We fit out cafés and canteens. One customer wants a humanoid robot waiter that brings drinks and plates along a fixed route; we will install it on their floor and look after it.

1. Three robots a year, at a middle price. No large outlay on tooling.
2. It stands 1.35 to 1.65 m tall, with a face, and arms that hold the tray. It speaks, turns its head at least 50° to each side and nods at least 15° each way.
3. It takes the customer's trays: 420 x 340 mm, 14 mm deep, flat rim 3 mm thick, 0.6 kg. The tray's floor is 600 to 800 mm up. Payload is 5 kg.
4. It follows a light line, 30 mm wide on a dark strip, at 0.3 m/s. It stops for people, braking within 300 mm.
5. At most 600 mm wide, 900 mm long and 45 kg, to pass between chairs and be lifted by two people.
6. The floor is dry or freshly mopped, with lips up to 2 mm, hollows up to 3 mm and ramps up to 1 in 25. It is never parked on a ramp.
7. A push of 25 N at 1.1 m height, from any side, must not tip it, with the tray empty or full.
8. 12 V battery, 22 hours on a charge. It charges through a socket on the outside, and can't drive while plugged in.
9. An emergency stop to ISO 13850, for staff who walk behind it. Hitting the button must not knock the robot over.
10. No cables in sight. One technician changes the battery with hand tools, with the robot standing.
11. The maker is a small robot builder with its own electronics bench and machine shop. Firms nearby do castings, mouldings, composites, sheet metal, plastics, printing, welding, plating and painting.

**Design reasoning**

The robot faces -y; heights are from the floor.

**1. What the numbers ask for**
- Energy: 22 h at an estimated mean of 15 W is 330 Wh.
- Tray: (5 + 0.6) kg x 9.81 = 55 N, centred 392 mm ahead of the shoulders, is 21.5 N m, or 10.8 N m per arm.
- Tipping: a tall body with a load held out in front. This, not strength, shapes the base.

**2. Standing up to a push**
- Two driven wheels, 120 mm in diameter and 350 mm apart, stand 20 mm behind the body's axis. Two rigid castors touch 163 mm ahead of the axle.
- With 5 kg on the tray the robot weighs 41 kg (402 N), and its centre of mass lies an estimated 74 mm ahead of the axle. Forward it resists 402 x (0.163 - 0.074) / 1.1 = 33 N. Diagonally, over a wheel and a castor, the lever is 97 mm, which gives 35 N.
- A single front castor, as far forward as the skirt allows, cuts the diagonal lever to 70 mm and the push to 26 N. That leaves hardly any margin over 25 N.
- With nothing behind the driven wheels, the empty robot (353 N, 27 mm ahead of the axle) goes over backward at 353 x 0.027 / 1.1 = 9 N. So there are two rear castors, touching 125 mm behind the axle.

**3. Keeping the driven wheels on the floor**
- Six rigid contacts would hang the driven wheels in a hollow. The rear castors therefore sit on sprung arms.
- At the foot of a 1 in 25 ramp they must give 125 / 25 = 5 mm. A 3 mm hollow asks 3 x 288 / 163 = 5.3 mm. The arms swing 5° at 90 mm, which is over 7 mm.
- Each spring is pressed from 37 to 25 mm, to about 90 N at a third of the arm, so with the arm's own weight a castor gives way at 33 N.
- The price is a soft back: the empty robot starts to lean at about 16 N, and stops on two fixed feet after some 3.2°.
- Without these feet, rear castors turned forward, as after a pull backward, would hold the empty robot only to about 25 N, and to about 20 N facing up a 1 in 25 ramp. The feet touch 178 mm behind the axle, whichever way the castors point. Over a wheel and a foot the lever is 148 mm once it has leaned, and the far castor's spring takes 7 N m: (353 x 0.148 - 7) / 1.1 = 41 N.
- The feet stand 10 mm off the floor. A ramp's foot takes 178 / 25 = 7.1 mm of that, and a 3 mm hollow 3 x 341 / 163 = 6.3 mm, so a 2 mm lip still passes under them.

**4. Drive**
- A 2 mm lip under a 50 mm castor needs 0.43 of the castor's load. The front pair carries 402 x 74 / 163 = 183 N, so the push starts at about 78 N, and grows to 101 N as the rear castors take load.
- Two planetary gearmotors of 2.4 N m give 2 x 2.4 / 0.06 = 80 N, and 167 N at their peak. Accelerating at 0.5 m/s² takes 21 N, and the ramp 16 N.
- 0.3 m/s is 48 rpm; the motor runs 100 rpm free and about 52 at rated torque.
- The gearbox carries no wheel weight. The axle runs in two 6202 bearings with centres 14 mm apart. With the tray empty, the outer one sees about 147 x 37.5 / 14 = 394 N, and a sideways skid about doubles that, against a static rating above 3 kN. The motor's shaft floats in the axle and drives it by a key.

**5. The battery as ballast**
- A 12 V, 33 Ah gel battery holds 396 Wh. It weighs 10.5 kg and lies on its side on the chassis.
- A lithium pack would save some 7 kg, but that weight acts 156 mm behind the front contacts. Losing 10.7 N m of the 35.8 leaves 23 N forward: too little. Nearly all of those 7 kg also rest on the driven wheels, which need the grip on lips.
- The battery sits on a folded tray that slides in from behind under two keepers. Fuse and keyed outlet ride on the tray, so no tool touches a live post inside the robot.

**6. Arms that only hold**
- Motors at the shoulders would have to hold 10.8 N m each all day; the neck's servos stall at 2 N m. The route needs no arm movement, so the arms are fixed.
- Each is 20 mm square 6061 bar, welded at the elbow. With the forearm's own weight about 13 N m bends it there, which gives 13,000 / 1,333 = 10 MPa.
- An M8 pivot bolt and an M6 bolt in an 8.5 mm hole, 55 mm below it, level the tray by ±1.3°.
- A welded arm may be 2 mm out. The tray's grooved rails therefore sit on slots of ±3 mm and are set with the tray as the gauge. Two thumb screws clamp the tray.

**7. Spine and neck**
- A 40 x 40 slotted aluminium column, 850 mm long, is screwed to the lower deck and held again at the upper deck, 55 mm higher. Slot nuts take the plates without welding, which suits three robots a year.
- The head pans on a spindle with a 14 mm bore, so its leads run up the middle and don't wind round the outside. That puts the servo alongside, behind 36 and 54 tooth gears.
- Tilt is direct. Head and neck together weigh about 1.4 kg. Even if all of that sat 120 mm above the axis, it would need 1.4 x 9.81 x 0.12 x sin 20° = 0.6 N m; the servo is rated at 0.7.

**8. Covers without dear tools**
- Ten large half shells are vacuum-formed in ABS over six tools. Skirt and hip band are alike front and rear, and each arm tool makes a front for one side and a rear for the other. This asks for 3° of draft at the squarer seams. Injection tools would never pay here.
- Face, skull, hands, forearms, collar and stop pod have undercuts or inner bosses. They are printed in PA12 and painted, as are the shoulder spacers.
- Plates are laser-cut; wheel blocks, swing arms and pivot blocks are milled; axles, sleeves and the acetal rear feet are turned.

**9. Sensing, stopping, charging**
- Six reflex sensors at 15 mm pitch look down under the front, so a 30 mm line covers at least one until the robot strays by more than 50 mm.
- An ultrasonic ranger looks out through the skirt's front. The tray reaches 341 mm ahead of it, so it must trigger well beyond 341 + 90 mm.
- The stop button stands upright on a pod at the back, 127 mm behind the axis. On rear castors alone, turned forward, some 230 N on it would tip the empty robot. The rear feet touch at 198 mm, so a blow goes down between the supports, even once the robot has leaned back.
- The button drops the motor relay. Releasing it starts nothing; a separate start button does.
- The charger's plug carries a link that cuts the relay's feed.

**10. Bought parts and wiring**
- Bought: gearmotors, wheels, castors, servos, battery, bearings, switches, computer, camera, ranger and seam trim.
- Power wiring stays in the base where it can. One trunk climbs the column in clips, and the head's leads hang in a slack bow.

**Order of assembly**
1. Build both wheel drives on the bench and bolt them under the chassis. Add castors, rear feet, sonar and line sensor.
2. Add boards, decks and column, then hip plate, beam, chest electronics and back bracket.
3. Build the neck on its plate and bolt it on.
4. Slide in the wired battery. On a level floor, set the rear castors' nuts until the castors just touch.
5. Fit skirt, hip band and torso, then arms, head and tray.

**Service:** take off the rear hip band, the side strips and the rear skirt, undo two screws and the plug, and draw the battery out backward.

**Check against the brief**
1. Volume and tooling: six forming tools; not costed, nor is the robot's price: quotes are needed before release.
2. Height: met, 1,500 mm. Head: met, ±60° and ±20°. Speech: to be tested.
3. Tray floor: met, 697 mm. Payload 5 kg: met by calculation for the arms, 10 MPa against a yield of some 100 MPa beside a weld in 6061. The tray's centre lies ahead of its printed rails, so each front pad takes 27.5 x 119 / 62 = 53 N; the rails are to be tested.
4. Speed: met by calculation. Braking: 0.3² / (2 x 0.5) = 90 mm, met by calculation. Line following and detection: to be tested. The ranger sits 58 mm up, so it sees feet and chair legs but no table edge at tray height. Its beam, about 15° to each side, is 231 mm wide at 431 mm, and the robot 500 mm: rangers for the sides must be added.
5. Width about 500 mm, length 785 mm, mass 36 kg: met. Grips for two people to lift it by aren't in the model yet, and must be added.
6. Hollows and ramps: met by calculation on a dry floor, where the driven wheels keep about 90 N with 5 kg; to be tested on a wet one. Lips: missed with 5 kg from a standstill on a dry floor, and otherwise to be tested there, as the rear castors take load while the front ones climb, and with 5 kg leave the driven wheels only about 100 N. The front ones then carry 402 - 66 - 100 = 236 N and need 0.43 x 236 = 101 N, a grip of 1. Missed on a wet one with 5 kg: those 100 N on the wheels x 0.3 grip 30 N, and 101 N is needed. A ramp of 1 in 12 would lift the driven wheels.
7. Push: met by calculation on a level floor, 33 N at worst with the payload centred, and about 28 N with it 100 mm further forward. Facing down a 1 in 25 ramp, with the centre of mass some 430 mm up, these fall to about 26 and 22 N: missed there if the payload sits forward, and not shown with it centred until the centre of mass is measured. Pushed backward, the empty robot leans on its rear feet and holds about 41 N, and about 38 N facing up that ramp. The tray is no handrail: about 85 N on its front edge, on top of 5 kg, overturns the robot.
8. Run time: 330 of 396 Wh, to be tested over a shift. Aged to 80 %, the battery holds only 317 Wh, so it must be larger or be changed sooner. Outside socket: met. Interlock: provided, but a broken link in the plug would leave the drive live; the power board must sense the charger itself.
9. Stop: provided; assessment to ISO 13850 and the run-on after a stop are to be tested. Down a 1 in 25 ramp with 5 kg, the gears' drag of about 20 N exceeds the slope's 16 N by only 4 N: the run-on is 0.3² x 41 / (2 x 4) = 0.46 m, so a brake that closes without power must be added. A blow straight down on the button makes the empty robot lean back from about 165 N, but doesn't tip it on a level floor: the lean carries the button 65 mm back, to 192 mm behind the axis, and the rear feet touch at 198 mm; a slanting one, which also pushes it forward, is to be tested. Facing up a 1 in 25 ramp, some 900 N on the button's rear edge, then 60 mm behind the feet, would tip it; how hard staff strike is to be measured. A guest in front can't easily reach it.
10. Hidden cables and battery change: met.

**Too little base under the tray, and no eye at its height**
Neither of these two changes is in the model that follows yet, nor are the side rangers, lifting grips, charger sensing and brake named above; all of them hold up its release.
- The front castors must stand further forward, for lips, for a push down a ramp and for guests who lean on the tray. The price is a seventh forming tool and a longer chassis, whose length, weight and stiffness are to be worked out, and wet lips tested on it.
- A second ranger must look ahead at tray height, for seated guests and table edges; its place, clear of the tray, is to be worked out.

design.py (build123d, millimetres) builds the pieces and their assembly, and ends with product, the parts list, where each made piece names the folder of its shop programs. Part 1 of 4:

FILE: design.py
"""Waiter robot: a line follower on two driven wheels, with fixed arms, a tray and a two-axis head.

It faces -y and its left is +x. The origin is on the floor, on the robot's axis. Sculpted covers are built on that axis, at their own height.
"""

import math
from bisect import bisect
from functools import cache
from itertools import accumulate

from build123d import *


HEIGHT = 1500
THIN, LIGHT, SHEET, PLATE, HEAVY = 1.52, 1.9, 3.04, 4.76, 6.35  # stock gauges
PCB = 1.6
CLEAR = {2.5: 2.9, 3: 3.4, 4: 4.5, 5: 5.5, 6: 6.6, 8: 9}  # clearance holes
PITCH = {2.5: 0.45, 3: 0.5, 4: 0.7, 5: 0.8, 6: 1, 8: 1.25}
PILOT = {2.2: 1.7, 2.9: 2.3, 3.5: 2.8}  # for tapping screws in nylon
END_THREAD, CORE_THREAD = 16, 24  # depths of thread in the ends of pillars and profiles
INSERT_D, INSERT_LENGTH = 5, 8  # the hole that the slim M4 heat-set insert asks for; its knurl, which is melted into the wall, is not drawn
CLINCH_HOLE, STUD_D = 5.4, 4  # for M4 self-clinching nuts and studs
DOWEL, DOWEL_SEAT, DOWEL_SLIP = 5, 4.98, 5.02  # hardened pins, the reamed holes that they are pressed into, and those that they locate
GLUE = 0.15  # between a cover and what backs it

SEAM = 1  # each half shell stands this far from the middle plane, on the web of the seam trim
SKIRT_WALL, SHELL_WALL = 3, 2.5
DRAFT = 3  # at the seams of formed shells
TRIM_WIDE, TRIM_PROUD, TRIM_PLAY = 8, 2, 0.35
RIM_Z, RIM_R, CREASE_Z = 35, 223, 86
BAND_Z, HEM_Z, HEM_TRIM, BAND_LAP = 690, 769, 4, 24
HIP = (135, 101, 101, 2.8)
BAND_HIP = (138.3, 104.3, 104.3, 2.8)
# Trunk rows: height, half width, depth in front, depth behind
SKIRT = [(RIM_Z, RIM_R, RIM_R, RIM_R, 2), (CREASE_Z, RIM_R, RIM_R, RIM_R, 2), (102, 217, 217, 217, 2), (150, 187, 187, 187, 2), (200, 158, 158, 158, 2),
         (250, 133, 133, 133, 2), (300, 112, 112, 112, 2), (360, 97, 96, 96, 2), (420, 92, 89, 89, 2.1), (480, 96, 87, 87, 2.2), (530, 106, 89, 89, 2.3),
         (580, 119, 94, 94, 2.5), (630, 130, 99, 99, 2.7), (BAND_Z - 10, 135.5, 101.5, 101.5, 2.8), (BAND_Z + BAND_LAP, 135.5, 101.5, 101.5, 2.8)]
BAND = [(BAND_Z, *BAND_HIP), (748, *BAND_HIP), (758, 137, 103, 103, 2.8), (HEM_Z - HEM_TRIM, *HIP)]
TORSO = [(HEM_Z, *HIP), (790, *HIP), (822, 129, 98, 97, 2.8), (857, 121, 94, 91, 2.8), (897, 115, 92, 87, 2.8), (937, 113, 94, 86, 2.8), (977, 119, 104, 89, 2.8),
         (1017, 131, 119, 94, 2.8), (1055, 143, 130, 98, 2.8), (1083, 146, 132, 100, 2.8), (1112, 143, 127, 100, 2.8), (1150, 138, 112, 97, 2.8), (1175, 133, 97, 92, 2.7),
         (1189, 127, 86, 85, 2.6), (1199, 118, 76, 76, 2.5), (1209, 104, 64, 64, 2.35), (1218, 86, 52, 52, 2.2), (1229, 57, 34, 34, 2.1)]
NECKLINE_Z, NECKLINE_R, NECK_TRIM = 1209, 116, 3  # the neckline's lowest point, and its radius as seen from in front
COLLAR_R, COLLAR_TOP = 59, 1248
ARMHOLE_X, ARMHOLE_LEAN, ARMHOLE_TRIM = 135.5, 8, 3
BEAM_NOTCH = 46  # the beam's way through the flat under each spacer
SPACER_Z, SPACER_HALF = 1129, (52, 63)
LABEL, LABEL_Z = (80, 46), 1114
STRIP_T, STRIP_Z, STRIP_HIGH, STRIP_ANGLE, STRIP_SCREW_ANGLES = 4, 61, 46, 29, (-24, -8, 8, 24)
SONAR_Z, SONAR_PITCH, SONAR_D, SONAR_WINDOW = 58, 26, 16, 17.5  # HC-SR04 transducers
HEAD_FOOT_Z, EYE_X, EYE_Y, EYE_Z, EYE_HALF, EYE_TURN, LENS_T = 1230, 30, -75, 1397, (11.5, 7.5), 14, 2
HEAD = [(HEAD_FOOT_Z, 43, 43, 43, 2), (1240, 47, 47, 47, 2), (1252, 48, 48, 48, 2), (1268, 48.5, 48, 48, 2), (1284, 51, 50, 50, 2), (1300, 55, 54, 56, 2.1), (1320, 63, 63, 68, 2.2),
        (1343, 73, 74, 80, 2.3), (1370, 79, 83, 89, 2.4), (1395, 80, 86, 93, 2.4), (1420, 78, 86, 92, 2.4), (1445, 71, 79, 85, 2.3), (1468, 57, 64, 69, 2.2),
        (1486, 35, 40, 43, 2.1), (1495, 17, 19, 21, 2), (HEIGHT - TRIM_PROUD, 6, 7, 7, 2)]
# Relief of the face, mirrored about its middle: x, height, half width, reach below, reach above, rise, upward sweep toward the sides.
FEATURES = [(0, 1299, 47, 10, 46, 29, 0.008), (0, 1295, 24, 7, 10, 5, 0.008),  # jaw and chin
            (0, 1363, 11, 9, 26, 15, 0), (11, 1359, 7, 7, 9, 3, 0), (0, 1410, 7, 25, 40, 2, 0),  # nose, nostrils, and the ridge that runs on up the forehead
            (0, 1342, 19, 6, 8, 3.5, -0.008), (0, 1329, 17, 7, 6, 3.5, 0.008), (0, 1335, 24, 4, 4, -2, 0),  # lips and mouth
            (27, EYE_Z, 19, 13, 12, -4, 0), (42, 1362, 20, 20, 16, 2, 0)]  # eye sockets and cheeks
ARM_ROOT_X, ARMPIT_Z, ARMPIT_R, ELBOW_Z, ELBOW_TRIM = 164, 1060, 7, 754, 5
# Upper arm rows: inner edge x, z; outer edge x, z; depth; fullness inside, outside.
ARM = [(155, ELBOW_Z, 203, ELBOW_Z, 29, 3, 2.4), (154, 790, 206, 790, 32, 3, 2.4), (153, 895, 221, 895, 39, 3, 2.3), (154, 975, 231, 980, 43, 3, 2.3), (156, 1030, 237, 1050, 46, 2.8, 2.2),
       (157, 1050, 238, 1105, 47, 2.6, 2.2), (157, 1060, 232, 1143, 48, 2.4, 2.2), (156, 1066, 219, 1166, 48, 2.3, 2.2), (155, 1070, 197, 1180, 48, 2.2, 2.2), (152, 1074, 152, 1188, 48, 2.2, 2.2)]
SOLE_Z, WRIST_Y, WRIST_TRIM = 720, -200, 3
ELBOW_TOP = ELBOW_Z - ELBOW_TRIM - SOLE_Z
TIP, TIP_BLEND = (176, -375, 243, -348), 3
TIP_SCREW_AT = (12, 28)  # from the tip's inner edge, and above the sole
# Forearm and hand rows: inner edge x, y; outer edge x, y; height above the sole; fullness inside, outside.
FOREARM = [(161, 28, 201, 28, ELBOW_TOP, 5, 4), (162, -45, 205, -45, ELBOW_TOP, 5, 4), (166, -105, 222, -105, 36, 5, 2.8), (170, -165, 240, -165, 44, 5, 2.3),
           (172, WRIST_Y + WRIST_TRIM / 2, 246, WRIST_Y + WRIST_TRIM / 2, 46, 5, 2.1)]
HAND = [(172, WRIST_Y - WRIST_TRIM / 2, 246, WRIST_Y - WRIST_TRIM / 2, 46, 5, 2.1), (174, -260, 249, -252, 47, 5, 2.1), (175, -320, 247, -303, 45, 5, 2.1), (*TIP, 41, 5, 2.1)]
TRAY, TRAY_Y, TRAY_Z, TRAY_DEEP, TRAY_T = (420, 340), -392, 694, 14, 3


def corners(dx, dy, x=0, y=0):
    return [(x + i * dx / 2, y + j * dy / 2) for i in (1, -1) for j in (1, -1)]


def polar(r, angle):
    return r * math.cos(math.radians(angle)), r * math.sin(math.radians(angle))


# Base
CHASSIS_R, CHASSIS_Z, CHASSIS_WINDOW = 214, 90, (160, 130)
CHASSIS_TOP = CHASSIS_Z + PLATE
BATTERY, BATTERY_FRONT, BATTERY_PLAY, POST_D, POST_H = (195, 130, 163), -68, 0.5, 16, 7  # U1 case, on its side with its posts to the back
BATTERY_POSTS = [(s * 78, 45) for s in (-1, 1)]  # plus, minus, on its lid
BATTERY_Y, BATTERY_Z = BATTERY_FRONT + BATTERY[2] / 2, CHASSIS_TOP + LIGHT
BATTERY_TOP = BATTERY_Z + BATTERY[1]
BATTERY_TRAY_ENDS, BATTERY_TRAY_LIP, BATTERY_TRAY_WALL, BATTERY_TRAY_HOLES = (-92, 140), 16, (120, 62), [(s * 84, 126) for s in (1, -1)]
KEEPERS, KEEPER_NECK, KEEPER_HEAD = [(s * 45, -80) for s in (1, -1)], (8, 2.3), (18, 4)
STRAP_HOLES, STRAP_WIDE, PAD_T = [(0, BATTERY_Y + s * 95) for s in (1, -1)], 30, 3
OUTLET_AT, OUTLET_BODY, OUTLET_HOLES = (30, 17), (16, 9, 10), [(s * 12.5, 0) for s in (1, -1)]  # XT60E, in the battery tray's rear wall
FRONT_CASTOR, REAR_CASTOR = (55, -161), (112, 127)  # their wheels swivel 8 mm clear of the skirt's rim
CASTORS_AT = {f"{end} {side}": (s * x, y) for end, (x, y) in (("front", FRONT_CASTOR), ("rear", REAR_CASTOR)) for side, s in (("left", 1), ("right", -1))}
CASTOR_H, CASTOR_PLATE, CASTOR_HOLES, CASTOR_WHEEL, CASTOR_TRAIL = 70, (60, 44, 2.5), corners(46, 30), (50, 20), 18
REAR_FEET, REAR_FOOT_D, REAR_FOOT_GAP = [(s * 55, 190) for s in (1, -1)], 20, 10  # the gap keeps them off the floor at the foot of a 1 in 25 ramp
PILLAR_D, LOWER_PILLAR, UPPER_PILLAR = 16, 145, 55
LOWER_PILLARS, UPPER_PILLARS = [(110, 48), (88, -80), (-110, 48), (-88, -80)], corners(124, 124)  # the battery slides in between the rear pair
LOWER_DECK_R, UPPER_DECK_R, DECK_SLOT_R = 128, 103, 108
LOWER_DECK_Z = CHASSIS_TOP + LOWER_PILLAR
COLUMN_Z = LOWER_DECK_Z + PLATE
UPPER_DECK_Z = COLUMN_Z + UPPER_PILLAR
RIM_CLEAT_HOLES = [polar(206, a) for a in (-26, 26)]
SONAR_FACE_Y, SONAR_BOARD_Y, SONAR_HOLES, SONAR_MOUNT_HOLES = -221, -209, [(-20.5, -7.5), (20.5, 7.5)], [(s * 18, -202) for s in (1, -1)]
LINE_Y, LINE_Z, LINE_HOOD, LINE_LUG, LINE_HOOD_HOLES = -96, 16, 8, 5, [(s * 74, -83) for s in (1, -1)]
PANEL_R, PANEL_Z, PANEL_HOLES = 210, 59, [(194, s * 20) for s in (1, -1)]  # the service panel, in the middle of the back
SWITCH_Y, CHARGE_Y, PANEL_WINDOW = 15, -13, (54, 30)
XLR_FLANGE, XLR_HOLE, XLR_SCREWS, XLR_DEEP = (26, 31, 2), 24, [(s * 9.5, -s * 12) for s in (1, -1)], 25  # the D size of XLR panel sockets
XLR_PINS = [polar(4.2, a) for a in (0, 60, 120, 180)]
FUSE_AT, FUSE_HOLES = (-37, 128), [(s * 24, 0) for s in (1, -1)]
GROMMET_D = 18
CHASSIS_GROMMETS = [(116, -58), (-116, -58), (-116, 76), (0, -182)]  # the motors, the panel, the line sensor with the sonar
TRUNK_AT = (34, 0)  # where the trunk cables pass the decks and the hip plate

# Wheel drives, measured on the left. They are bolted to the chassis behind the centre of mass: the wheels are the robot's widest supports, and carry most of it
WHEEL_D, WHEEL_WIDE, WHEEL_X = 120, 28, 161
AXLE_Y, AXLE_Z, AXLE_D, AXLE_X, AXLE_COLLAR_D = 20, WHEEL_D / 2, 12, 129.5, 20
WHEEL_BEARING, BEARING_GAP, CIRCLIP = (15, 35, 11), 3, (14.3, 1)  # 6202, and DIN 471 for 15
BLOCK_X, BLOCK_T, BLOCK_WIDE, BLOCK_BELOW, BLOCK_WEB, BLOCK_RELIEF_D = 141, 32, 60, 22, 4, 29
BLOCK_IN, BLOCK_OUT = BLOCK_X - BLOCK_T / 2, BLOCK_X + BLOCK_T / 2
BLOCK_SCREWS, BLOCK_DOWELS, BLOCK_THREAD, BLOCK_DOWEL_DEEP = [(-5, s * 22) for s in (1, -1)], [(5, s * 22) for s in (1, -1)], 14, 8
# Of each block's two pins the round one takes the thrust. The other has a diamond head, which only sets the wheel's direction, and lets the holes' distance be 0.1 off
DOWEL_LENGTH, DIAMOND_D, DIAMOND_LAND, DIAMOND_FLANK = 12, 4.96, 1.2, 30
DIAMOND_SHANK, DIAMOND_SEAT = (6, 7.8), 5.98  # its shank is wider than the chassis's hole, so it can't work out, nor take the dowel's seat
SEAT_X = BLOCK_OUT - 2 * WHEEL_BEARING[2] - BEARING_GAP
RETAINER_HOLES, RETAINER_THREAD = corners(48, 28), 10
MOTOR_D, MOTOR_LENGTH, MOTOR_PILOT, MOTOR_HOLES = 36, 113, (22, 2), [polar(14, a) for a in (45, 135, 225, 315)]  # 36 mm planetary gearmotor
MOTOR_SHAFT, MOTOR_KEY, MOTOR_KEY_TOP = (8, 20), (12, 3, 3), 5.2
KEY, KEY_X, KEY_SEAT = (20, 4, 4), WHEEL_X + WHEEL_WIDE / 2, 3.5  # DIN 6885 A
WHEEL_SLOT, GUARD_HOLES = (36, 112), [(-6, s * 68) for s in (1, -1)]

# Rear castors, measured on the left. Each gives way on a sprung arm, so that neither a hollow in the floor nor the foot of a gentle ramp unloads a driven wheel
PIVOT_X, PIVOT_Z, PIVOT_D, BUSH_D = 22, 60, 8, 10
SWING_REACH, SWING_T, SWING_EYE_D, SWING_TAIL_T, SWING_CRANK, SWING_PAD_T = REAR_CASTOR[0] - PIVOT_X, CASTOR_PLATE[1], 24, 10, (45, 9), 8.3
SWING_TRAVEL, BUMP_STOP_H = 5, 3  # degrees from the droop stop to the bump stop, 7 mm at the castor
CLEVIS, CLEVIS_BACK, CLEVIS_HOLES = (SWING_T + 18, 24, 42), 11, [(s * 14, 0) for s in (1, -1)]
COUNTERSINK, COUNTERSUNK = {5: 11.6, 6: 13.8}, 0.2  # the heads lie so far under the face that the battery's tray slides on
# 7.5 N/mm, pressed to 90 N against a nut that is set until the castor just touches the floor; the castor gives way at 33 N
SPRING_REACH, SPRING_D, SPRING_WIRE, SPRING_COILS, SPRING_FREE = 30, 16, 1.8, 5, 37
SPRING_Z, DROOP_STOP_Z, SPRING_BOLT_HOLE = PIVOT_Z + SWING_TAIL_T / 2, PIVOT_Z - SWING_TAIL_T / 2, 9
DROOP_WASHER = (6.4, 18, 1.6)  # ISO 7093

# Frame
PROFILE, SLOT, SLOT_LIP, PROFILE_CORE, PROFILE_BORES = 40, 8.2, 4.3, 6.8, corners(30, 30)  # 40 x 40, slot 8
BEAM_Z, CORE, CORE_X, CORE_SPLAY, CORE_REACH, CORE_TAP = 1115, 20, 181, 3.6, 325, 9
BEAM_END = CORE_X - CORE / 2 - HEAVY
BEAM_TOP = BEAM_Z + PROFILE / 2
ANGLE_LEG, ANGLE_WIDE, ANGLE_BOLT, ANGLE_HOLES = 40, 36, 26, [(s * 10, 27) for s in (1, -1)]
HIP_PLATE_Z, HIP_CLEAT_X, HIP_CLEAT_HOLES, HIP_SCREW_Y = 722, 120, [(109, s * 16) for s in (1, -1)], 33
BAND_SCREW_Z, HEM_SCREW_Z = BAND_Z + BAND_LAP / 2, HEM_Z + 11
CHEST_BOLTS = [(60, BEAM_Z), (-60, BEAM_Z), (0, 1075), (0, 895)]
BACK_BOLTS, BACK_Y, BACK_HALF = [(s * 80, BEAM_Z) for s in (1, -1)], 78, 64
FAN_AT, SPEAKER_AT, FAN_HOLES, SPEAKER_HOLES = (-29, 1022), (29, 1022), corners(40, 40), corners(42, 42)
POD, POD_Z, POD_WALL, POD_LUG, POD_CORNER = (64, 74, 70), 1091, 3, 5, 8  # the pod of the stop and start buttons
POD_HOLES, POD_TOP = corners(32, 44, 0, POD_Z), POD_Z + POD[2] / 2
LID_Y, LID_Z, LID_T, LID_PLAY, LID_HOLES = BACK_Y + POD[1] - POD_WALL, POD_TOP - POD_CORNER, 5, 0.3, corners(51, 44, 0, POD_Z - 5)
STOP_Y, STOP_D, STOP_NOTCH, START_Z, START_D = 127, 22, (3.2, 24.1), 1069, 12  # the 22 mm hole of IEC 60947-5-1, with its notch
POD_SOCKET_Z, POD_SOCKET_D, POD_SOCKET_DEEP, POD_PLUG_LENGTH = 1079, 12, 12, 34  # GX12
VENT, VENT_PITCH, VENT_COUNT = (44, 5), 10, 5
CLIP_Z = (420, 560, 680, 810)
LEVEL_BOLT_Z = BEAM_Z - 55
RIB_LEVELS, RIB_T = (3, 16), 14
SOLE_SCREWS_AT = (40, 215, 305)  # along the forearm's core
SOLE_EDGE = 0.3  # the break on both of the sole's edges, which a hand meets at the tray; too fine to draw
FOREARM_BOSSES, HAND_BOSSES = [(209, -120), (222, -175)], [(226, -214), (184, -295)]
TRAY_TOP, TRAY_CORNER, TRAY_RIM, TRAY_PAD = TRAY_Z + TRAY_DEEP, 35, 8, (7, 30, 1.5)
RAIL_X, RAIL_Y, RAIL_LIP, RAIL_LUG, RAIL_HOLES = (202.5, 232), (-352, -228), 5, 6, [(221, -245), (221, -335)]
RAIL_SHIFT, RAIL_WASHER, RAIL_BEVEL = 3, (4.3, 9, 0.8), 13  # each rail is set sideways in slots, with the tray as the gauge, which takes up the welded arm's 2 mm
GROOVE_Z = (TRAY_TOP - TRAY_T - TRAY_PAD[2], TRAY_TOP + TRAY_PAD[2])
FRONT_PAD, REAR_PAD = (((TRAY[0] - TRAY_PAD[0]) / 2, y) for y in (-335, -273))  # the tray's rim lies on the one and under the other
THUMB_SCREW, THUMB_INSERT_Z = 12, GROOVE_Z[0] - INSERT_LENGTH - 1
TIP_ANGLE_HOLE, TIP_ANGLE_SHIFT = 17, 9

# Neck
NECK_POST, NECK_POSTS = 34, [(s * 72, 0) for s in (1, -1)]
NECK_Z = BEAM_TOP + NECK_POST
NECK_TOP = NECK_Z + PLATE
PAN_BEARING, PAN_SLEEVE, PAN_SHOULDER_D, SPINDLE_BORE = (25, 37, 7), 13, 28.5, 14  # 6805
PAN_STACK = 2 * PAN_BEARING[2] + PAN_SLEEVE
PAN_PILOT = 2  # the lower bearing stands so far out of its housing, and is its spigot in the neck plate
PAN_SEAT_Z = NECK_TOP - PAN_PILOT
HOUSING_HOLES, HOUSING_FLANGE = [polar(27, a) for a in (45, 135, 225, 315)], 5
SPINDLE_FLANGE_Z, SPINDLE_TOP, SPINDLE_HOLES, SPINDLE_FLAT = 1207, 1212, corners(34, 15), 11.5
MODULE, GEAR_TEETH, PINION_TEETH, GEAR_FACE, BACKLASH = 1, 54, 36, 6, 0.1
PAN_SERVO_Y = MODULE * (GEAR_TEETH + PINION_TEETH) / 2
SERVO, SERVO_SHAFT, SERVO_TAB, SERVO_TAB_T, SERVO_HORN = (40, 20, 37), 10, 27, 2.5, 44  # standard servo
SERVO_HOLES, HORN_HOLES = corners(48, 10, SERVO_SHAFT), [polar(7, a) for a in (0, 90, 180, 270)]
PAN_SERVO_Z = NECK_TOP + SERVO_TAB + SERVO_TAB_T
GEAR_Z = PAN_SERVO_Z - SERVO_HORN - GEAR_FACE
GEAR_HUB_D, GEAR_PIN_Z, PINION_BORE, PINION_COLLAR, HORN_D = 40, GEAR_FACE + 4.5, 7, (26, 2), 20
PAN_RANGE, TILT_RANGE, OVERTRAVEL = 60, 20, 5
PAN_STOPS = [polar(36, -90 + s * (PAN_RANGE + OVERTRAVEL + 8)) for s in (1, -1)]
TILT_Z, YOKE_HALF, YOKE_Z, YOKE_WIDE, YOKE_HOLES = 1250, 29, 1298, 30, [(s * 19, 2) for s in (1, -1)]
TILT_SERVO_X = YOKE_HALF - SERVO_HORN
IDLER_BEARING, IDLER_SPACER, IDLER_SPACER_BORE, TILT_STOP_R = (5, 16, 5), 3, 5.2, 20  # 625
TILT_BASE, PAN_LEAD_AT = 7, (-35, PAN_SERVO_Y)
COLLAR_LEGS, SHOULDER_CLEAT_HOLES, SHOULDER_LEVEL, SHOULDER_SCREW_Y = corners(88, 58), [(101, s * 14) for s in (1, -1)], 37, 14
HEAD_PLATE_Y, HEAD_PLATE_HOLES = -18, corners(40, 104, 0, 1380)
SKULL_BOSSES = [(s * x, z) for x, z in ((59, 1345), (54, 1438)) for s in (1, -1)]
CAMERA_Y, CAMERA_HOLES, MIC_AT = -52, [(s * 12, EYE_Z) for s in (1, -1)], (76, 16, 1390)

# Boards: size, mounting holes, and the middle of each plug
STANDOFF = 8
POWER_BOARD = ((126, 68), corners(118, 60), {"battery": (-55, 0), "switch": (55, -9), "charge": (55, 11), "left": (-42, -26), "right": (43, -26), "stop": (24, -27), "logic": (-18, -27), "chest": (4, -27)})
SWITCH_PLUG_PITCH = 5.5  # between the two poles of a Mini-Fit Jr.
DRIVER_BOARD = ((50, 80), corners(42, 72), {"supply": (-8, 32), "motor": (8, 32), "encoder": (0, -23), "signal": (0, -33)})
MOTION_BOARD = ((96, 56), corners(88, 48), {"left": (24, 22), "right": (-24, 22), "line": (18, -21), "sonar": (-18, -21), "supply": (41, -8), "link": (41, 8)})
LINE_BOARD = ((110, 28), [(s * 50, 0) for s in (1, -1)], {"signal": (28, -9)})
LINE_SENSORS, LINE_PITCH, SENSOR_PEG_D, SENSOR_PEG_PITCH = 6, 15, 2.5, 3.8  # TCRT5000
LINE_SPOTS = [((k - (LINE_SENSORS - 1) / 2) * LINE_PITCH, 1) for k in range(LINE_SENSORS)]
HEAD_BOARD = ((96, 60), corners(88, 52), {"supply": (12, -24), "link": (-6, -24), "fan": (-28, -24), "speaker": (30, -24), "computer": (-29, 24), "pan": (-10, 24), "tilt": (8, 24), "microphone": (28, 24)})
COMPUTER = ((85, 56), corners(58, 49, -10), {"header": (-10, 22), "camera": (43.5, 19)})  # Raspberry Pi
POWER_AT, DRIVER_AT, MOTION_AT, HEAD_BOARD_Z, COMPUTER_X, COMPUTER_Z = (0, -134), (128, -2), (0, -64), 945, 10, 1030


# ------------------------------------------------------------------ sculpted faces
def smooth(rows, count):
    """Rows at even steps, on curves that pass through the given ones and never overshoot them."""
    steps = [max(math.dist(a[:2], b[:2]), math.dist(a[2:4], b[2:4])) for a, b in zip(rows, rows[1:])]
    rates = [[(v - u) / h for u, v in zip(a, b)] for a, b, h in zip(rows, rows[1:], steps)]
    slopes = [rates[0], *([2 * p * q / (p + q) if p * q > 0 else 0 for p, q in zip(a, b)] for a, b in zip(rates, rates[1:])), rates[-1]]
    run, out = [0, *accumulate(steps)], []
    for s in (run[-1] * i / (count - 1) for i in range(count)):
        k = min(bisect(run, s), len(steps)) - 1
        h = steps[k]
        t = (s - run[k]) / h
        out.append([(1 + 2 * t) * (1 - t) ** 2 * a + t * (1 - t) ** 2 * h * p + t * t * (3 - 2 * t) * b + t * t * (t - 1) * h * q
                    for a, b, p, q in zip(rows[k], rows[k + 1], slopes[k], slopes[k + 1])])
    return out


class Skin:
    """The outer face of a half shell: arches that stand on chords in a base plane. A row is (u0, v0, u1, v1, rise, fullness at 0, fullness at 1)."""

    FINE = 480

    def __init__(self, rows, base, levels, spots=21, crown=0.5, draft=DRAFT):
        self.base, self.grid, self.leans = base, [], []
        for u0, v0, u1, v1, rise, *fullness in smooth(rows, levels):
            chord, fine = math.hypot(u1 - u0, v1 - v0), []
            leans = [math.tan(math.radians(draft)) * min((n - 2) / 0.2, 1) for n in fullness]  # a round arch has its own draft
            for turn in (k * math.pi / self.FINE for k in range(self.FINE + 1)):
                c, s = -math.cos(turn), abs(math.sin(turn))
                n, lean, span = (fullness[0], leans[0], crown) if c < 0 else (fullness[1], -leans[1], 1 - crown)
                r = (abs(c) ** n + s ** n) ** (-1 / n)
                f = crown + span * r * c + lean * rise * r * s * (1 - r * s) ** 4 / chord
                fine.append((u0 + (u1 - u0) * f, v0 + (v1 - v0) * f, rise * r * s))
            run = [0, *accumulate(map(math.dist, fine, fine[1:]))]
            cuts = [(min(bisect(run, s), self.FINE) - 1, s) for s in (run[-1] * k / (spots - 1) for k in range(spots))]
            self.grid.append([Vector(fine[i]) + (Vector(fine[i + 1]) - Vector(fine[i])) * ((s - run[i]) / (run[i + 1] - run[i])) for i, s in cuts])
            self.leans.append(leans)

    def curve(self, i, inset=0):
        """The arch of one level, moved in its own plane so that it lies `inset` under the face."""
        row, low, high = self.grid[i], self.grid[max(i - 1, 0)], self.grid[min(i + 1, len(self.grid) - 1)]
        chord, up, points = (row[-1] - row[0]).normalized(), Vector(0, 0, 1), []
        for j, p in enumerate(row):
            along = up if j == 0 else -up if j == len(row) - 1 else (row[j + 1] - row[j - 1]).normalized()
            inward, step = chord * along.Z - up * along.dot(chord), high[j] - low[j]
            points.append(p + inward * inset * math.hypot(1, step.dot(inward) / step.dot(chord.cross(up))))
        ways = [(chord * lean + up * way) * (points[1] - points[0]).length for lean, way in zip(self.leans[i], (1, -1))]
        return Edge.make_spline(points, ways, parameters=list(range(len(points))), scale=False).transform_shape(self.base.reverse_transform)

    def section(self, i, inset=0, wall=None, foot=0):
        """One level as a face: a wall of that thickness, or else all under the arch, down to `foot` below the base."""
        outer, down = self.curve(i, inset), self.base.z_dir * -foot
        if wall:
            inner = self.curve(i, inset + wall)
            return Face(Wire([outer, Edge.make_line(outer @ 1, inner @ 1), inner, Edge.make_line(inner @ 0, outer @ 0)]))
        ends = [outer @ 1, *([outer @ 1 + down, outer @ 0 + down] if foot else []), outer @ 0]
        return Face(Wire([outer, *(Edge.make_line(a, b) for a, b in zip(ends, ends[1:]))]))

    def sections(self, inset=0, wall=None, foot=0):
        return [self.section(i, inset, wall, foot) for i in range(len(self.grid))]

    def edge(self, end):
        """The shell's edge on the base plane, at the chords' first (0) or last (-1) end."""
        return [self.base.from_local_coords(row[end]) for row in self.grid]

    def seat(self, i, rise=None):
        """Where a screw sits square on the face at level i: `rise` above the base near the chord's last end, or else on the crown."""
        low, arch, high = (self.curve(min(max(k, 0), len(self.grid) - 1)) for k in (i - 1, i, i + 1))
        a, b = 0.5, 0.5 if rise is None else 1
        while b - a > 1e-6:
            t = (a + b) / 2
            a, b = (t, b) if self.base.to_local_coords(arch @ t).Z > rise else (a, t)
        normal = (high @ a - low @ a).cross(arch % a)
        return Plane(arch @ a, z_dir=normal * normal.dot(arch @ a - (arch @ 0 + arch @ 1) / 2)).location


FRONT, REAR, SOLE = Plane.XZ.offset(SEAM), Plane((0, SEAM, 0), x_dir=(-1, 0, 0), z_dir=(0, 1, 0)), Plane.XY.offset(SOLE_Z)
HALF_TURN = [Location(), Rot(0, 0, 180)]


def trunk(rows, base, levels, spots=21, draft=DRAFT):
    return Skin([(-w, z, w, z, (front if base is FRONT else rear) - SEAM, n, n) for z, w, front, rear, n in rows], base, levels, spots, draft=draft)


@cache
def skin(name):
    return {"skirt": lambda: trunk(SKIRT, FRONT, 64), "band": lambda: trunk(BAND, FRONT, 12), "chest": lambda: trunk(TORSO, FRONT, 42), "back": lambda: trunk(TORSO, REAR, 42),
            "arm": lambda: Skin(ARM, FRONT, 34, 17, 0.45), "forearm": lambda: Skin(FOREARM, SOLE, 14, 21, 0.35, 0), "hand": lambda: Skin(HAND, SOLE, 8, 21, 0.35, 0)}[name]()


def upright(row, z):
    """A stretch of the trunk that keeps one section."""
    return trunk([(z, *row), (z + 1, *row)], FRONT, 2)


def relief(x, z):
    total = 0
    for x0, z0, wide, below, above, rise, sweep_up in FEATURES:
        dz = z - z0 - sweep_up * x * x
        total += sum(rise * math.exp(-((x - side * x0) / wide) ** 2 - (dz / (below if dz < 0 else above)) ** 2) for side in ((1, -1) if x0 else (1,)))
    return total


@cache
def head_skin(base, wall=0):
    """The outside of a half of the head or, with a wall, the room in it."""
    rows = [(z - wall * max(z - 1440, 0) / 58, w - wall, front - wall, rear - wall, n) for z, w, front, rear, n in HEAD]
    rows[0] = (HEAD_FOOT_Z - bool(wall), *rows[0][1:])
    if base is REAR:
        return trunk(rows, base, 36, 17, 0)
    shape = trunk(rows, base, *((56, 25) if wall else (104, 45)), 0)
    around = [(0, 0), (wall, 0), (-wall, 0), (0, wall), (0, -wall)]
    shape.grid = [[p + Vector(0, 0, min(relief(p.X + dx, p.Y + dz) for dx, dz in around) * math.tanh((p.Z / 30) ** 2)) for p in row] for row in shape.grid]
    return shape


@cache
def lofted(shape, inset=0, wall=None, foot=0):
    return Solid.make_loft([face.outer_wire() for face in shape.sections(inset, wall, foot)])


# ------------------------------------------------------------------ features that many pieces share
X, Y, Z = Vector(1, 0, 0), Vector(0, 1, 0), Vector(0, 0, 1)
ON, UNDER = (Align.CENTER, Align.CENTER, Align.MIN), (Align.CENTER, Align.CENTER, Align.MAX)


def at(point, z_dir, x_dir=None):
    return Plane(point, x_dir=x_dir, z_dir=z_dir).location


def above(points, z):
    return [Pos(x, y, z) for x, y in points]


def below(points, z):
    return [Pos(x, y, z) * Rot(180, 0, 0) for x, y in points]


def facing(points, y, way):
    """Places on an upright plane across the robot, from (x, z) pairs."""
    return [at((x, y, z), Y * way) for x, z in points]


def shifted(points, x=0, y=0):
    return [(u + x, v + y) for u, v in points]


def flipped(points):
    """The points and their like on the other side of the robot."""
    return [(s * x, y) for s in (1, -1) for x, y in points]


def sunk(places, depth):
    return [place * Pos(0, 0, -depth) for place in places]


def within(frames, places):
    return [frame * place for frame in frames for place in places]


def bore(places, d, depth):
    """Holes that run from each place along its -z."""
    with Locations(*places):
        Cylinder(d / 2, depth, align=UNDER, mode=Mode.SUBTRACT)


def tap(places, d, depth):
    """Blind threads, with the tap drill's hole beyond them."""
    bore(places, d, depth)
    bore(places, d - PITCH[d], depth + 3 * PITCH[d])


def pierce(points, d):
    with Locations(*points):
        Circle(d / 2, mode=Mode.SUBTRACT)


def half_section(points):
    """A turned piece's outline from (diameter, z) or (diameter, z, chamfer) corners."""
    plain, outline = [Vector(p[0] / 2, p[1]) for p in points], []
    for k, (p, corner) in enumerate(zip(points, plain)):
        outline += [corner + (plain[n % len(plain)] - corner).normalized() * p[2] for n in (k - 1, k + 1)] if len(p) > 2 else [corner]
    return Plane.XZ * Face(Wire.make_polygon(outline))


def ring_section(inner, outer, length, edge=0.3):
    return half_section([(inner, 0, edge), (outer, 0, edge), (outer, length, edge), (inner, length, edge)])


def folded(points, t, plane):
    """The section of a sheet that is bent square at each corner of its middle line, with an inside radius of one thickness."""
    line = [Vector(p) for p in points]
    lefts = [Z.cross((b - a).normalized()) * (t / 2) for a, b in zip(line, line[1:])]
    shifts = [lefts[0], *(a + b for a, b in zip(lefts, lefts[1:])), lefts[-1]]
    face = Face(Wire.make_polygon([p + s for p, s in zip(line, shifts)] + [p - s for p, s in zip(line, shifts)][::-1]))
    for p, s, a, b in zip(line[1:], shifts[1:], lefts, lefts[1:]):
        inside = s * math.copysign(1, a.cross(b).Z)
        for corner, radius in ((p + inside, t), (p - inside, 2 * t)):
            face = face.fillet_2d(radius, [face.vertices().sort_by_distance(corner)[0]])
    return plane * face


def seam_trim(points, wall, inner_lip=True):
    """H-section trim along a seam in the middle plane; the points run with the shell on their left, as seen from in front."""
    path = Edge.make_spline([Vector(p.X, 0, p.Z) for p in points])
    out, inner, w = TRIM_PLAY, -wall - TRIM_PLAY, TRIM_WIDE / 2
    half = [(TRIM_PROUD, w - 2), (1, w), (out, w), (out, SEAM), (inner, SEAM), *([(inner, w - 1), (inner - 1, w - 1)] if inner_lip else [])]
    outward = Y.cross(path % 0)
    corners_3d = [path @ 0 + outward * u + Y * v for u, v in half + [(u, -v) for u, v in half[::-1]]]
    with BuildPart() as trim:
        sweep(Face(Wire.make_polygon(corners_3d)), path)
    return trim.part


def between(points, z0, z1):
    """The stretch of a rising edge between two heights."""
    path = Edge.make_spline(points)
    ends = []
    for z in (z0, z1):
        a, b = 0, 1
        while b - a > 1e-5:
            t = (a + b) / 2
            a, b = (t, b) if (path @ t).Z < z else (a, t)
        ends.append(a)
    count = max(sum(z0 < p.Z < z1 for p in points), 4)
    return [path @ (ends[0] + (ends[1] - ends[0]) * k / count) for k in range(count + 1)]


# ------------------------------------------------------------------ covers
def strip_seats(r):
    return [at((*polar(r, a), STRIP_Z), (*polar(1, a), 0)) for a in STRIP_SCREW_ANGLES]


def across(place):
    """The same place behind the middle plane."""
    p, n = place.position, Plane(place).z_dir
    return at((p.X, -p.Y, p.Z), (n.X, -n.Y, n.Z))


@cache
def side_seats(name):
    """The two screws that hold a pair of trunk shells on the left: in front of the seam, and behind it."""
    seat = {"band": lambda: upright(BAND_HIP, BAND_SCREW_Z).seat(0, HIP_SCREW_Y), "hem": lambda: upright(HIP, HEM_SCREW_Z).seat(0, HIP_SCREW_Y),
            "shoulder": lambda: skin("chest").seat(SHOULDER_LEVEL, SHOULDER_SCREW_Y)}[name]()
    return [seat, across(seat)]


def shell_seats(name, way):
    """The screws of that kind in the front (-1) or rear (1) shell."""
    return [p for p in within(HALF_TURN, side_seats(name)) if p.position.Y * way > 0]


def skirt_seats(way):
    return [p for p in within(HALF_TURN, strip_seats(RIM_R)) if p.position.Y * way > 0] + [p * Pos(0, 0, -SHELL_WALL) for p in shell_seats("band", way)]


def screw_holes(seats):
    bore([p * Pos(0, 0, 2) for p in seats], CLEAR[4], 8)


def sonar_seats():
    return facing([(s * SONAR_PITCH / 2, SONAR_Z) for s in (1, -1)], -RIM_R, -1)


def panel_window():
    with BuildSketch(Plane.XZ) as window:
        with Locations((0, PANEL_Z)):
            RectangleRounded(*PANEL_WINDOW, 6)
    return window.sketch


def make_skirt_front():
    with BuildPart() as shell:
        loft(skin("skirt").sections(wall=SKIRT_WALL))
        screw_holes(skirt_seats(-1))
        bore(sonar_seats(), SONAR_WINDOW, 8)
    return shell.part


def make_skirt_rear():
    with BuildPart() as shell:
        add(HALF_TURN[1] * lofted(skin("skirt"), wall=SKIRT_WALL))
        screw_holes(skirt_seats(1))
        extrude(panel_window(), RIM_R, dir=Y, mode=Mode.SUBTRACT)
    return shell.part


def make_hip_band():
    with BuildPart() as shell:
        loft(skin("band").sections(wall=SHELL_WALL))
        screw_holes(shell_seats("band", -1))
    return shell.part


def armhole_plane():
    return Plane((ARMHOLE_X, 0, SPACER_Z), x_dir=Y, z_dir=(math.cos(math.radians(ARMHOLE_LEAN)), 0, math.sin(math.radians(ARMHOLE_LEAN))))


def neckline(radius):
    with BuildSketch(Plane.XZ) as disc:
        with Locations((0, NECKLINE_Z + NECKLINE_R)):
            Circle(radius)
    return disc.sketch


def vents():
    with BuildSketch(Plane.XZ) as slots:
        with Locations(FAN_AT, SPEAKER_AT), GridLocations(0, VENT_PITCH, 1, VENT_COUNT):
            SlotOverall(*VENT)
    return slots.sketch


def pod_outline(play=0):
    with BuildSketch(Plane.XZ) as outline:
        with Locations((0, POD_Z)):
            RectangleRounded(POD[0] + 2 * play, POD[2] + 2 * play, POD_CORNER + play)
    return outline.sketch


def stop_window():
    return pod_outline(1)


def armhole_flats(way):
    """The drafted flats under the spacers, in the front (-1) or rear (1) shell."""
    return [turn * armhole_plane().location * Rot(0, side * way * DRAFT, 0) for side, turn in zip((1, -1), HALF_TURN)]


def torso_half(name, way):
    with Locations(*armhole_flats(way)):
        Box(200, 180, SHELL_WALL, align=UNDER)
    add(lofted(skin(name), SHELL_WALL / 2), mode=Mode.INTERSECT)
    add(lofted(skin(name), wall=SHELL_WALL))
    with Locations(*armhole_flats(way)):
        Box(200, 180, 30, align=ON, mode=Mode.SUBTRACT)
    with Locations((0, 0, BEAM_Z)):
        Box(2 * BEAM_END, BEAM_NOTCH, BEAM_NOTCH, mode=Mode.SUBTRACT)
    extrude(neckline(NECKLINE_R), RIM_R, both=True, mode=Mode.SUBTRACT)
    screw_holes(shell_seats("hem", way) + shell_seats("shoulder", way))


def make_chest():
    with BuildPart() as shell:
        torso_half("chest", -1)
    return shell.part


def make_back():
    with BuildPart() as shell:
        torso_half("back", 1)
        extrude(vents(), RIM_R, dir=Y, mode=Mode.SUBTRACT)
        extrude(stop_window(), RIM_R, dir=Y, mode=Mode.SUBTRACT)
    return shell.part


def make_name_plate():
    with BuildPart() as label:
        add(lofted(skin("chest"), -0.5, 0.4))
        with Locations((0, -RIM_R / 2, LABEL_Z)):
            Box(LABEL[0], RIM_R, LABEL[1], mode=Mode.INTERSECT)
    return label.part


def arm_root():
    """What is cut from an upper arm's shell where it meets the spacer."""
    with BuildSketch(Plane.XZ) as notch:
        with Locations((ARM_ROOT_X, ARMPIT_Z)):
            RectangleRounded(40, 160, ARMPIT_R, align=(Align.MAX, Align.MIN))
    return notch.sketch


def arm_seats():
    return [skin("arm").seat(level) for level in RIB_LEVELS]


@cache
def make_left_arm_front():
    with BuildPart() as shell:
        loft(skin("arm").sections(wall=SHELL_WALL))
        extrude(arm_root(), 60, both=True, mode=Mode.SUBTRACT)
    return shell.part


@cache
def make_right_arm_rear():
    with BuildPart() as shell:
        add(make_left_arm_front())
        screw_holes(arm_seats())
    return shell.part


def other_hand(piece):
    with BuildPart() as twin:
        add(piece.mirror(Plane.YZ))
    return twin.part


def make_right_arm_front():
    return other_hand(make_left_arm_front())


def make_left_arm_rear():
    return other_hand(make_right_arm_rear())


def arm_rib(level):
    """A former on the arm's core: the front shell is bonded to it, the rear one screwed."""
    seat = across(skin("arm").seat(level))
    z = seat.position.Z
    with BuildPart() as rib:
        with Locations((CORE_X, -30 - TRIM_WIDE / 2, z)):
            Box(120, 60, RIB_T)
        add(lofted(skin("arm"), SHELL_WALL + GLUE, foot=SEAM), mode=Mode.INTERSECT)
        mirror(about=Plane.XZ)
        with Locations((CORE_X, 0, z - RIB_T / 2)):
            Box(CORE + 8, CORE + 8, RIB_T + 12, align=ON)
            Box(CORE + 0.4, CORE + 0.4, RIB_T + 12, align=ON, mode=Mode.SUBTRACT)
        bore([seat, across(seat)], INSERT_D, SHELL_WALL + INSERT_LENGTH + 2)
        bore([rib_screw(level)], CLEAR[4], 6)
    return rib.part


def rib_screw(level):
    return at((CORE_X + CORE / 2 + 4, 0, skin("arm").seat(level).position.Z + RIB_T / 2 + 6), X)


def make_lower_rib():
    return arm_rib(RIB_LEVELS[0])


def make_upper_rib():
    return arm_rib(RIB_LEVELS[1])


def armhole_ridge(lift):
    """All that lies under the two flats of an armhole, raised by `lift`; drawn in the armhole's own plane."""
    with BuildPart() as ridge:
        with BuildSketch(Plane.XZ):
            x, z = polar(90, -DRAFT)
            Polygon((0, lift), (-x, z + lift), (-x, -60), (x, -60), (x, z + lift), align=None)
        extrude(amount=90, both=True)
    return ridge.part


def make_shoulder_spacer():
    with BuildPart() as spacer:
        face = Plane((ARM_ROOT_X - 0.5, 0, SPACER_Z), x_dir=Y, z_dir=X)
        with BuildSketch(face):
            Ellipse(*SPACER_HALF)
        extrude(amount=-50)
        with BuildSketch(face.offset(-3)):
            Ellipse(*(half - 4 for half in SPACER_HALF))
        extrude(amount=-50, mode=Mode.SUBTRACT)
        add(armhole_plane().location * armhole_ridge(ARMHOLE_TRIM), mode=Mode.SUBTRACT)
        with Locations(at((BEAM_END, 0, BEAM_Z), X, Y)):  # a sleeve that rides on the beam
            Box(PROFILE + 6, PROFILE + 6, 16, align=UNDER)
            Box(PROFILE + 0.5, PROFILE + 0.5, 16, align=UNDER, mode=Mode.SUBTRACT)
    return spacer.part


def armhole_ring():
    with BuildSketch() as blank:
        Ellipse(*(half + 1.5 for half in SPACER_HALF))
        Ellipse(*(half - 8 for half in SPACER_HALF), mode=Mode.SUBTRACT)
    return blank.sketch


def make_armhole_trim():
    with BuildPart() as trim:
        extrude(armhole_ring(), 10, both=True)
        add(armhole_ridge(ARMHOLE_TRIM), mode=Mode.INTERSECT)
        add(armhole_ridge(0), mode=Mode.SUBTRACT)
    return trim.part


def make_hem_trim():
    with BuildPart() as trim:
        extrude(upright(HIP, 0).section(0, -1.5, 6), HEM_TRIM, dir=Z)
    return trim.part


def make_elbow_trim():
    with BuildPart() as trim:
        arch = Skin([(ARM[0][0], z, ARM[0][2], z, *ARM[0][4:]) for z in (0, 1)], FRONT, 2, 17, 0.45)
        extrude(arch.section(0, -1, foot=SEAM), ELBOW_TRIM, dir=Z)
        mirror(about=Plane.XZ)
        with Locations((CORE_X, 0)):
            Box(CORE + 0.5, CORE + 0.5, 20, mode=Mode.SUBTRACT)
    return trim.part


def make_wrist_trim():
    with BuildPart() as trim:
        arch = Skin([(HAND[0][0], y, HAND[0][2], y, *HAND[0][4:]) for y in (0, 1)], Plane.XY, 2, 21, 0.35, 0)
        extrude(arch.section(0, -0.5, 5), WRIST_TRIM / 2, both=True)
    return trim.part


def make_side_strip():
    with BuildPart() as strip:
        with BuildSketch(Plane.XZ.rotated((0, 0, -STRIP_ANGLE))):
            with Locations((RIM_R + STRIP_T / 2, STRIP_Z)):
                Rectangle(STRIP_T, STRIP_HIGH)
        revolve(revolution_arc=2 * STRIP_ANGLE)
        screw_holes(strip_seats(RIM_R + STRIP_T))
    return strip.part


def make_skirt_trim():
    return seam_trim(between(skin("skirt").edge(-1), STRIP_Z + STRIP_HIGH / 2 + 1, BAND_Z - 0.5), SKIRT_WALL)


def make_band_trim():
    return seam_trim(between(skin("band").edge(-1), BAND_Z + 0.5, HEM_Z - HEM_TRIM - 1.5), SHELL_WALL, inner_lip=False)


def make_flank_trim():
    return seam_trim(between(skin("chest").edge(-1), HEM_Z + 0.5, 1056), SHELL_WALL)


def make_shoulder_trim():
    return seam_trim(between(skin("chest").edge(-1), 1195, 1225), SHELL_WALL)


def make_outer_arm_trim():
    return seam_trim(between(skin("arm").edge(-1), ELBOW_Z + 0.5, 1186), SHELL_WALL)


def make_inner_arm_trim():
    return seam_trim(between(skin("arm").edge(0), ELBOW_Z + 0.5, ARMPIT_Z - 16)[::-1], SHELL_WALL)

def make_head_trim():
    side = head_skin(REAR).edge(0)[:-1]
    return seam_trim([*side, Vector(0, 0, HEAD[-1][0] + 0.2), *(Vector(-p.X, 0, p.Z) for p in side[::-1])], SHELL_WALL)


def make_neck_trim():
    with BuildPart() as trim:
        extrude(neckline(NECKLINE_R), RIM_R, both=True)
        extrude(neckline(NECKLINE_R - NECK_TRIM), RIM_R, both=True, mode=Mode.SUBTRACT)
        with Locations((0, 0, NECKLINE_Z)):
            Cylinder(COLLAR_R + 5, 80, mode=Mode.INTERSECT)
            Cylinder(COLLAR_R - 1.5, 80, mode=Mode.SUBTRACT)
    return trim.part


def make_collar():
    with BuildPart() as collar:
        with BuildSketch(Plane.XY.offset(COLLAR_TOP)):
            Circle(COLLAR_R)
            Circle(COLLAR_R - SHELL_WALL, mode=Mode.SUBTRACT)
        extrude(amount=NECKLINE_Z - COLLAR_TOP)
        with Locations(*(Pos(x, y, HEAD_FOOT_Z) * Rot(0, 0, math.degrees(math.atan2(y, x))) for x, y in COLLAR_LEGS)):
            Box(5, 8, 20, align=(Align.MIN, Align.CENTER, Align.MAX))
        extrude(neckline(NECKLINE_R - NECK_TRIM), RIM_R, both=True, mode=Mode.INTERSECT)
        with Locations(*above(COLLAR_LEGS, NECK_TOP)):
            Cylinder(4.5, HEAD_FOOT_Z - NECK_TOP, align=ON)
        bore(below(COLLAR_LEGS, NECK_TOP), PILOT[3.5], 11)
    return collar.part


def sole_bosses(name, points):
    """Bosses that stand on the sole, under a cover's roof."""
    with BuildPart() as bosses:
        with Locations(*above(points, SOLE_Z)):
            Cylinder(4, 60, align=ON)
        add(lofted(skin(name), SHELL_WALL / 2, foot=1), mode=Mode.INTERSECT)
    return bosses.part


def end_wall(name, level, inward):
    with BuildPart() as wall:
        extrude(skin(name).section(level, SHELL_WALL / 2), SHELL_WALL, dir=inward)
    return wall.part


@cache
def make_left_forearm():
    with BuildPart() as cover:
        loft(skin("forearm").sections(wall=SHELL_WALL))
        add(end_wall("forearm", 0, -Y))
        add(sole_bosses("forearm", FOREARM_BOSSES))
        bore(below(FOREARM_BOSSES, SOLE_Z), PILOT[2.9], 9)
        with Locations((CORE_X, 0, SOLE_Z + CORE)):
            Box(CORE + 1, CORE + 1, 20, align=ON, mode=Mode.SUBTRACT)
    return cover.part


def make_right_forearm():
    return other_hand(make_left_forearm())


def tip_plane(side=1):
    """The blunt end of a hand, at its screw; z points forward and y up."""
    along = Vector(side * (TIP[2] - TIP[0]), TIP[3] - TIP[1]).normalized()
    return Plane(Vector(side * TIP[0], TIP[1], SOLE_Z + TIP_SCREW_AT[1]) + along * TIP_SCREW_AT[0], x_dir=along * side, z_dir=along.cross(Z) * side)


@cache
def make_left_hand():
    with BuildPart() as cover:
        loft(skin("hand").sections(wall=SHELL_WALL))
        add(end_wall("hand", len(skin("hand").grid) - 1, -tip_plane().z_dir))
        fillet(max((edge for edge in cover.edges() if abs(tip_plane().to_local_coords(edge @ 0.5).Z) < 0.01), key=lambda edge: edge.length), TIP_BLEND)
        add(sole_bosses("hand", HAND_BOSSES))
        bore(below(HAND_BOSSES, SOLE_Z), PILOT[2.9], 9)
        bore([tip_plane().location], CLEAR[3], 4)
    return cover.part


def make_right_hand():
    return other_hand(make_left_hand())


def head_bosses(base, points, y, d):
    """Bosses along y from a plane to the wall of a head shell."""
    with BuildPart() as bosses:
        with Locations(*(at((x, y, z), base.z_dir) for x, z in points)):
            Cylinder(d / 2, 100, align=ON)
        add(lofted(head_skin(base, SHELL_WALL / 2), foot=1), mode=Mode.INTERSECT)
    return bosses.part


def eye_seats():
    return [Pos(s * EYE_X, EYE_Y, EYE_Z) * Rot(0, 0, s * EYE_TURN) * Rot(90, 0, 0) for s in (1, -1)]


def make_face_shell():
    with BuildPart() as shell:
        add(lofted(head_skin(FRONT)))
        add(lofted(head_skin(FRONT, SHELL_WALL), foot=1), mode=Mode.SUBTRACT)
        for points, y, d, screw_d in ((SKULL_BOSSES, 0, 9, 3.5), (HEAD_PLATE_HOLES, HEAD_PLATE_Y, 9, 3.5), (CAMERA_HOLES, CAMERA_Y, 7, 2.9)):
            add(head_bosses(FRONT, points, y - SEAM * (y == 0), d))
            bore(facing(points, y, 1), PILOT[screw_d], 13)
        with BuildSketch(*(Plane(p) for p in eye_seats())):  # a ledge for each lens
            Ellipse(*(half + 2 for half in EYE_HALF))
        extrude(amount=2, both=True)
        with BuildSketch(*(Plane(p) for p in eye_seats())):
            Ellipse(*EYE_HALF)
        extrude(amount=15, mode=Mode.SUBTRACT)
        with BuildSketch(*(Plane(p) for p in eye_seats())):
            Ellipse(*(half - 2 for half in EYE_HALF))
        extrude(amount=-8, mode=Mode.SUBTRACT)
    return shell.part


def make_skull():
    with BuildPart() as shell:
        add(lofted(head_skin(REAR)))
        add(lofted(head_skin(REAR, SHELL_WALL), foot=1), mode=Mode.SUBTRACT)
        add(head_bosses(REAR, SKULL_BOSSES, SEAM, 12))
        with Locations(*facing(SKULL_BOSSES, 0, 1)):
            Cylinder(4.5, 2 * SEAM)
        bore(facing(SKULL_BOSSES, 100, 1), 8, 96)
        bore(facing(SKULL_BOSSES, 4, 1), 3.9, 6)
        ear = at(MIC_AT, -X)
        with Locations(ear * Pos(0, 0, -2)):  # the microphone's socket, behind its port
            Cylinder(6.5, 7, align=ON)
        bore([ear * Pos(0, 0, 5)], 10, 5)
        bore([ear], 6, 10)
    return shell.part


def make_eye_lens():
    with BuildPart() as lens:
        with BuildSketch():
            Ellipse(*(half - 0.2 for half in EYE_HALF))
        extrude(amount=LENS_T)
    return lens.part


# ------------------------------------------------------------------ what holds the covers
def make_rim_cleat():
    outer = RIM_R - SKIRT_WALL - GLUE
    with BuildPart() as cleat:
        with BuildSketch(Plane.XZ.rotated((0, 0, 1 - STRIP_ANGLE))):
            with Locations((outer, CREASE_Z - 1)):
                Rectangle(10, CREASE_Z - STRIP_Z + 8, align=(Align.MAX, Align.MAX))
        revolve(revolution_arc=2 * STRIP_ANGLE - 2)
        with Locations(*above(RIM_CLEAT_HOLES, CHASSIS_Z)):
            Cylinder(7, 20, align=UNDER)
        bore(above(RIM_CLEAT_HOLES, CHASSIS_Z), INSERT_D, INSERT_LENGTH + 3)
        bore(strip_seats(RIM_R), INSERT_D, 16)
    return cleat.part


def make_hip_cleat():
    foot_z = HIP_PLATE_Z + SHEET
    with BuildPart() as cleat:
        for z in (BAND_SCREW_Z, HEM_SCREW_Z):
            extrude(upright(HIP, z).section(0, SHELL_WALL + 2 * GLUE), 8, both=True)
        with Locations((HIP_CLEAT_X, -TRIM_WIDE / 2 - 1, HEM_Z)):
            Box(30, HIP_SCREW_Y + 5, 200, align=(Align.MIN, Align.MAX, Align.CENTER), mode=Mode.INTERSECT)
        mirror(about=Plane.XZ)
        with Locations((HIP_CLEAT_X, 0, BAND_SCREW_Z - 8)):
            Box(6, 2 * HIP_SCREW_Y + 20, HEM_SCREW_Z - BAND_SCREW_Z + 16, align=(Align.MIN, Align.CENTER, Align.MIN))
        with Locations((HIP_CLEAT_X, 0, foot_z)):
            Box(19, 52, 6, align=(Align.MAX, Align.CENTER, Align.MIN))
        bore(above(HIP_CLEAT_HOLES, foot_z + 6), CLEAR[4], 6)
        bore(side_seats("band") + side_seats("hem"), INSERT_D, 24)
    return cleat.part


def make_shoulder_cleat():
    with BuildPart() as cleat:
        with Locations((79, -TRIM_WIDE / 2 - 1, NECK_TOP)):
            Box(28, 18, 60, align=(Align.MIN, Align.MAX, Align.MIN))
        add(lofted(skin("chest"), SHELL_WALL + GLUE), mode=Mode.INTERSECT)
        mirror(about=Plane.XZ)
        with Locations((93, 0, NECK_TOP)):
            Box(28, 12, 14, align=ON)
        bore(side_seats("shoulder"), INSERT_D, SHELL_WALL + INSERT_LENGTH + 3)
        bore(below(SHOULDER_CLEAT_HOLES, NECK_TOP), PILOT[3.5], 11)
    return cleat.part


def make_sonar_mount():
    with BuildPart() as mount:
        with Locations((0, SONAR_BOARD_Y, CHASSIS_Z)):
            Box(54, 6, CHASSIS_Z - SONAR_Z + 12, align=(Align.CENTER, Align.MAX, Align.MAX))
            Box(54, 13, 12, align=(Align.CENTER, Align.MIN, Align.MAX))
        bore(sonar_seats(), SONAR_D + 0.4, 16)
        bore(facing(shifted(SONAR_HOLES, 0, SONAR_Z), SONAR_BOARD_Y, 1), PILOT[2.2], 6)
        bore(above(SONAR_MOUNT_HOLES, CHASSIS_Z), PILOT[3.5], 12)
    return mount.part


def make_line_hood():
    """It shades the line sensor, which is screwed on top of it, and hangs from the chassis by two posts."""
    (long, wide), holes, _ = LINE_BOARD
    with BuildPart() as hood:
        with BuildSketch(Plane.XY.offset(LINE_Z)):
            RectangleRounded(long, wide, 3)
            RectangleRounded(long - 18, wide - 5, 2, mode=Mode.SUBTRACT)
        extrude(amount=-LINE_HOOD)
        for x, y in LINE_HOOD_HOLES:
            with Locations((x, 0, CHASSIS_Z)):
                Box(12, y - LINE_Y + 6, LINE_LUG, align=(Align.CENTER, Align.MIN, Align.MAX))
            with Locations((x, 0, LINE_Z - LINE_HOOD)):
                Cylinder(6, CHASSIS_Z - LINE_Z + LINE_HOOD, align=ON)
                Box(abs(x) - long / 2 + 1, 10, LINE_HOOD - 1, align=(Align.MAX if x > 0 else Align.MIN, Align.CENTER, Align.MIN))
        bore(above(holes, LINE_Z), PILOT[2.9], LINE_HOOD)
        bore(above(shifted(LINE_HOOD_HOLES, 0, -LINE_Y), CHASSIS_Z), CLEAR[4], LINE_LUG)
    return hood.part


def make_splash_guard():
    rise, room = AXLE_Z - CHASSIS_TOP, WHEEL_D / 2 + 7
    with BuildPart() as guard:
        with BuildSketch(Plane.YZ.offset(WHEEL_WIDE / 2)):
            with Locations((0, rise)):
                Circle(room + 2)
        extrude(amount=-WHEEL_WIDE - 6)
        bore([at((WHEEL_WIDE / 2, 0, rise), X)], 2 * room, WHEEL_WIDE + 4)
        split(bisect_by=Plane.XY)
        with Locations(*((x, y - math.copysign(1.5, y), 0) for x, y in GUARD_HOLES)):
            Box(18, 16, 3, align=ON)
        bore(above(GUARD_HOLES, 3), CLEAR[4], 3)
    return guard.part


# ------------------------------------------------------------------ base
CASTORS = above(CASTORS_AT.values(), 0)
BLOCK_TOPS, WHEEL_MIDDLES = ([Pos(s * x, AXLE_Y, z) * turn for s, turn in zip((1, -1), HALF_TURN)] for x, z in ((BLOCK_X, CHASSIS_Z), (KEY_X, CHASSIS_TOP)))
SWINGS = [at((s * PIVOT_X, REAR_CASTOR[1], PIVOT_Z), -Y * s, X * s) for s in (1, -1)]
PIVOT_TOPS = [at((s * PIVOT_X, REAR_CASTOR[1], CHASSIS_Z), Z, Y) for s in (1, -1)]
SPRINGS = flipped([(PIVOT_X + SPRING_REACH, REAR_CASTOR[1])])
PANEL = Rot(0, 0, 90)
FUSE = Pos(*FUSE_AT, BATTERY_Z)
STUDS = STRAP_HOLES + shifted(FUSE_HOLES, *FUSE_AT)
BATTERY_AT = at((0, BATTERY_FRONT, BATTERY_Z + BATTERY[1] / 2), Y, X)
OUTLET = at((OUTLET_AT[0], BATTERY_TRAY_ENDS[1] + LIGHT, OUTLET_AT[1]), Y, X)  # on the battery tray
BOARD_Z = CHASSIS_TOP + STANDOFF
POWER = Pos(*POWER_AT, BOARD_Z) * HALF_TURN[1]
DRIVERS = [Pos(s * DRIVER_AT[0], DRIVER_AT[1], BOARD_Z) * HALF_TURN[1] for s in (1, -1)]
MOTION = Pos(*MOTION_AT, COLUMN_Z + STANDOFF)
LINE = Pos(0, LINE_Y, LINE_Z)
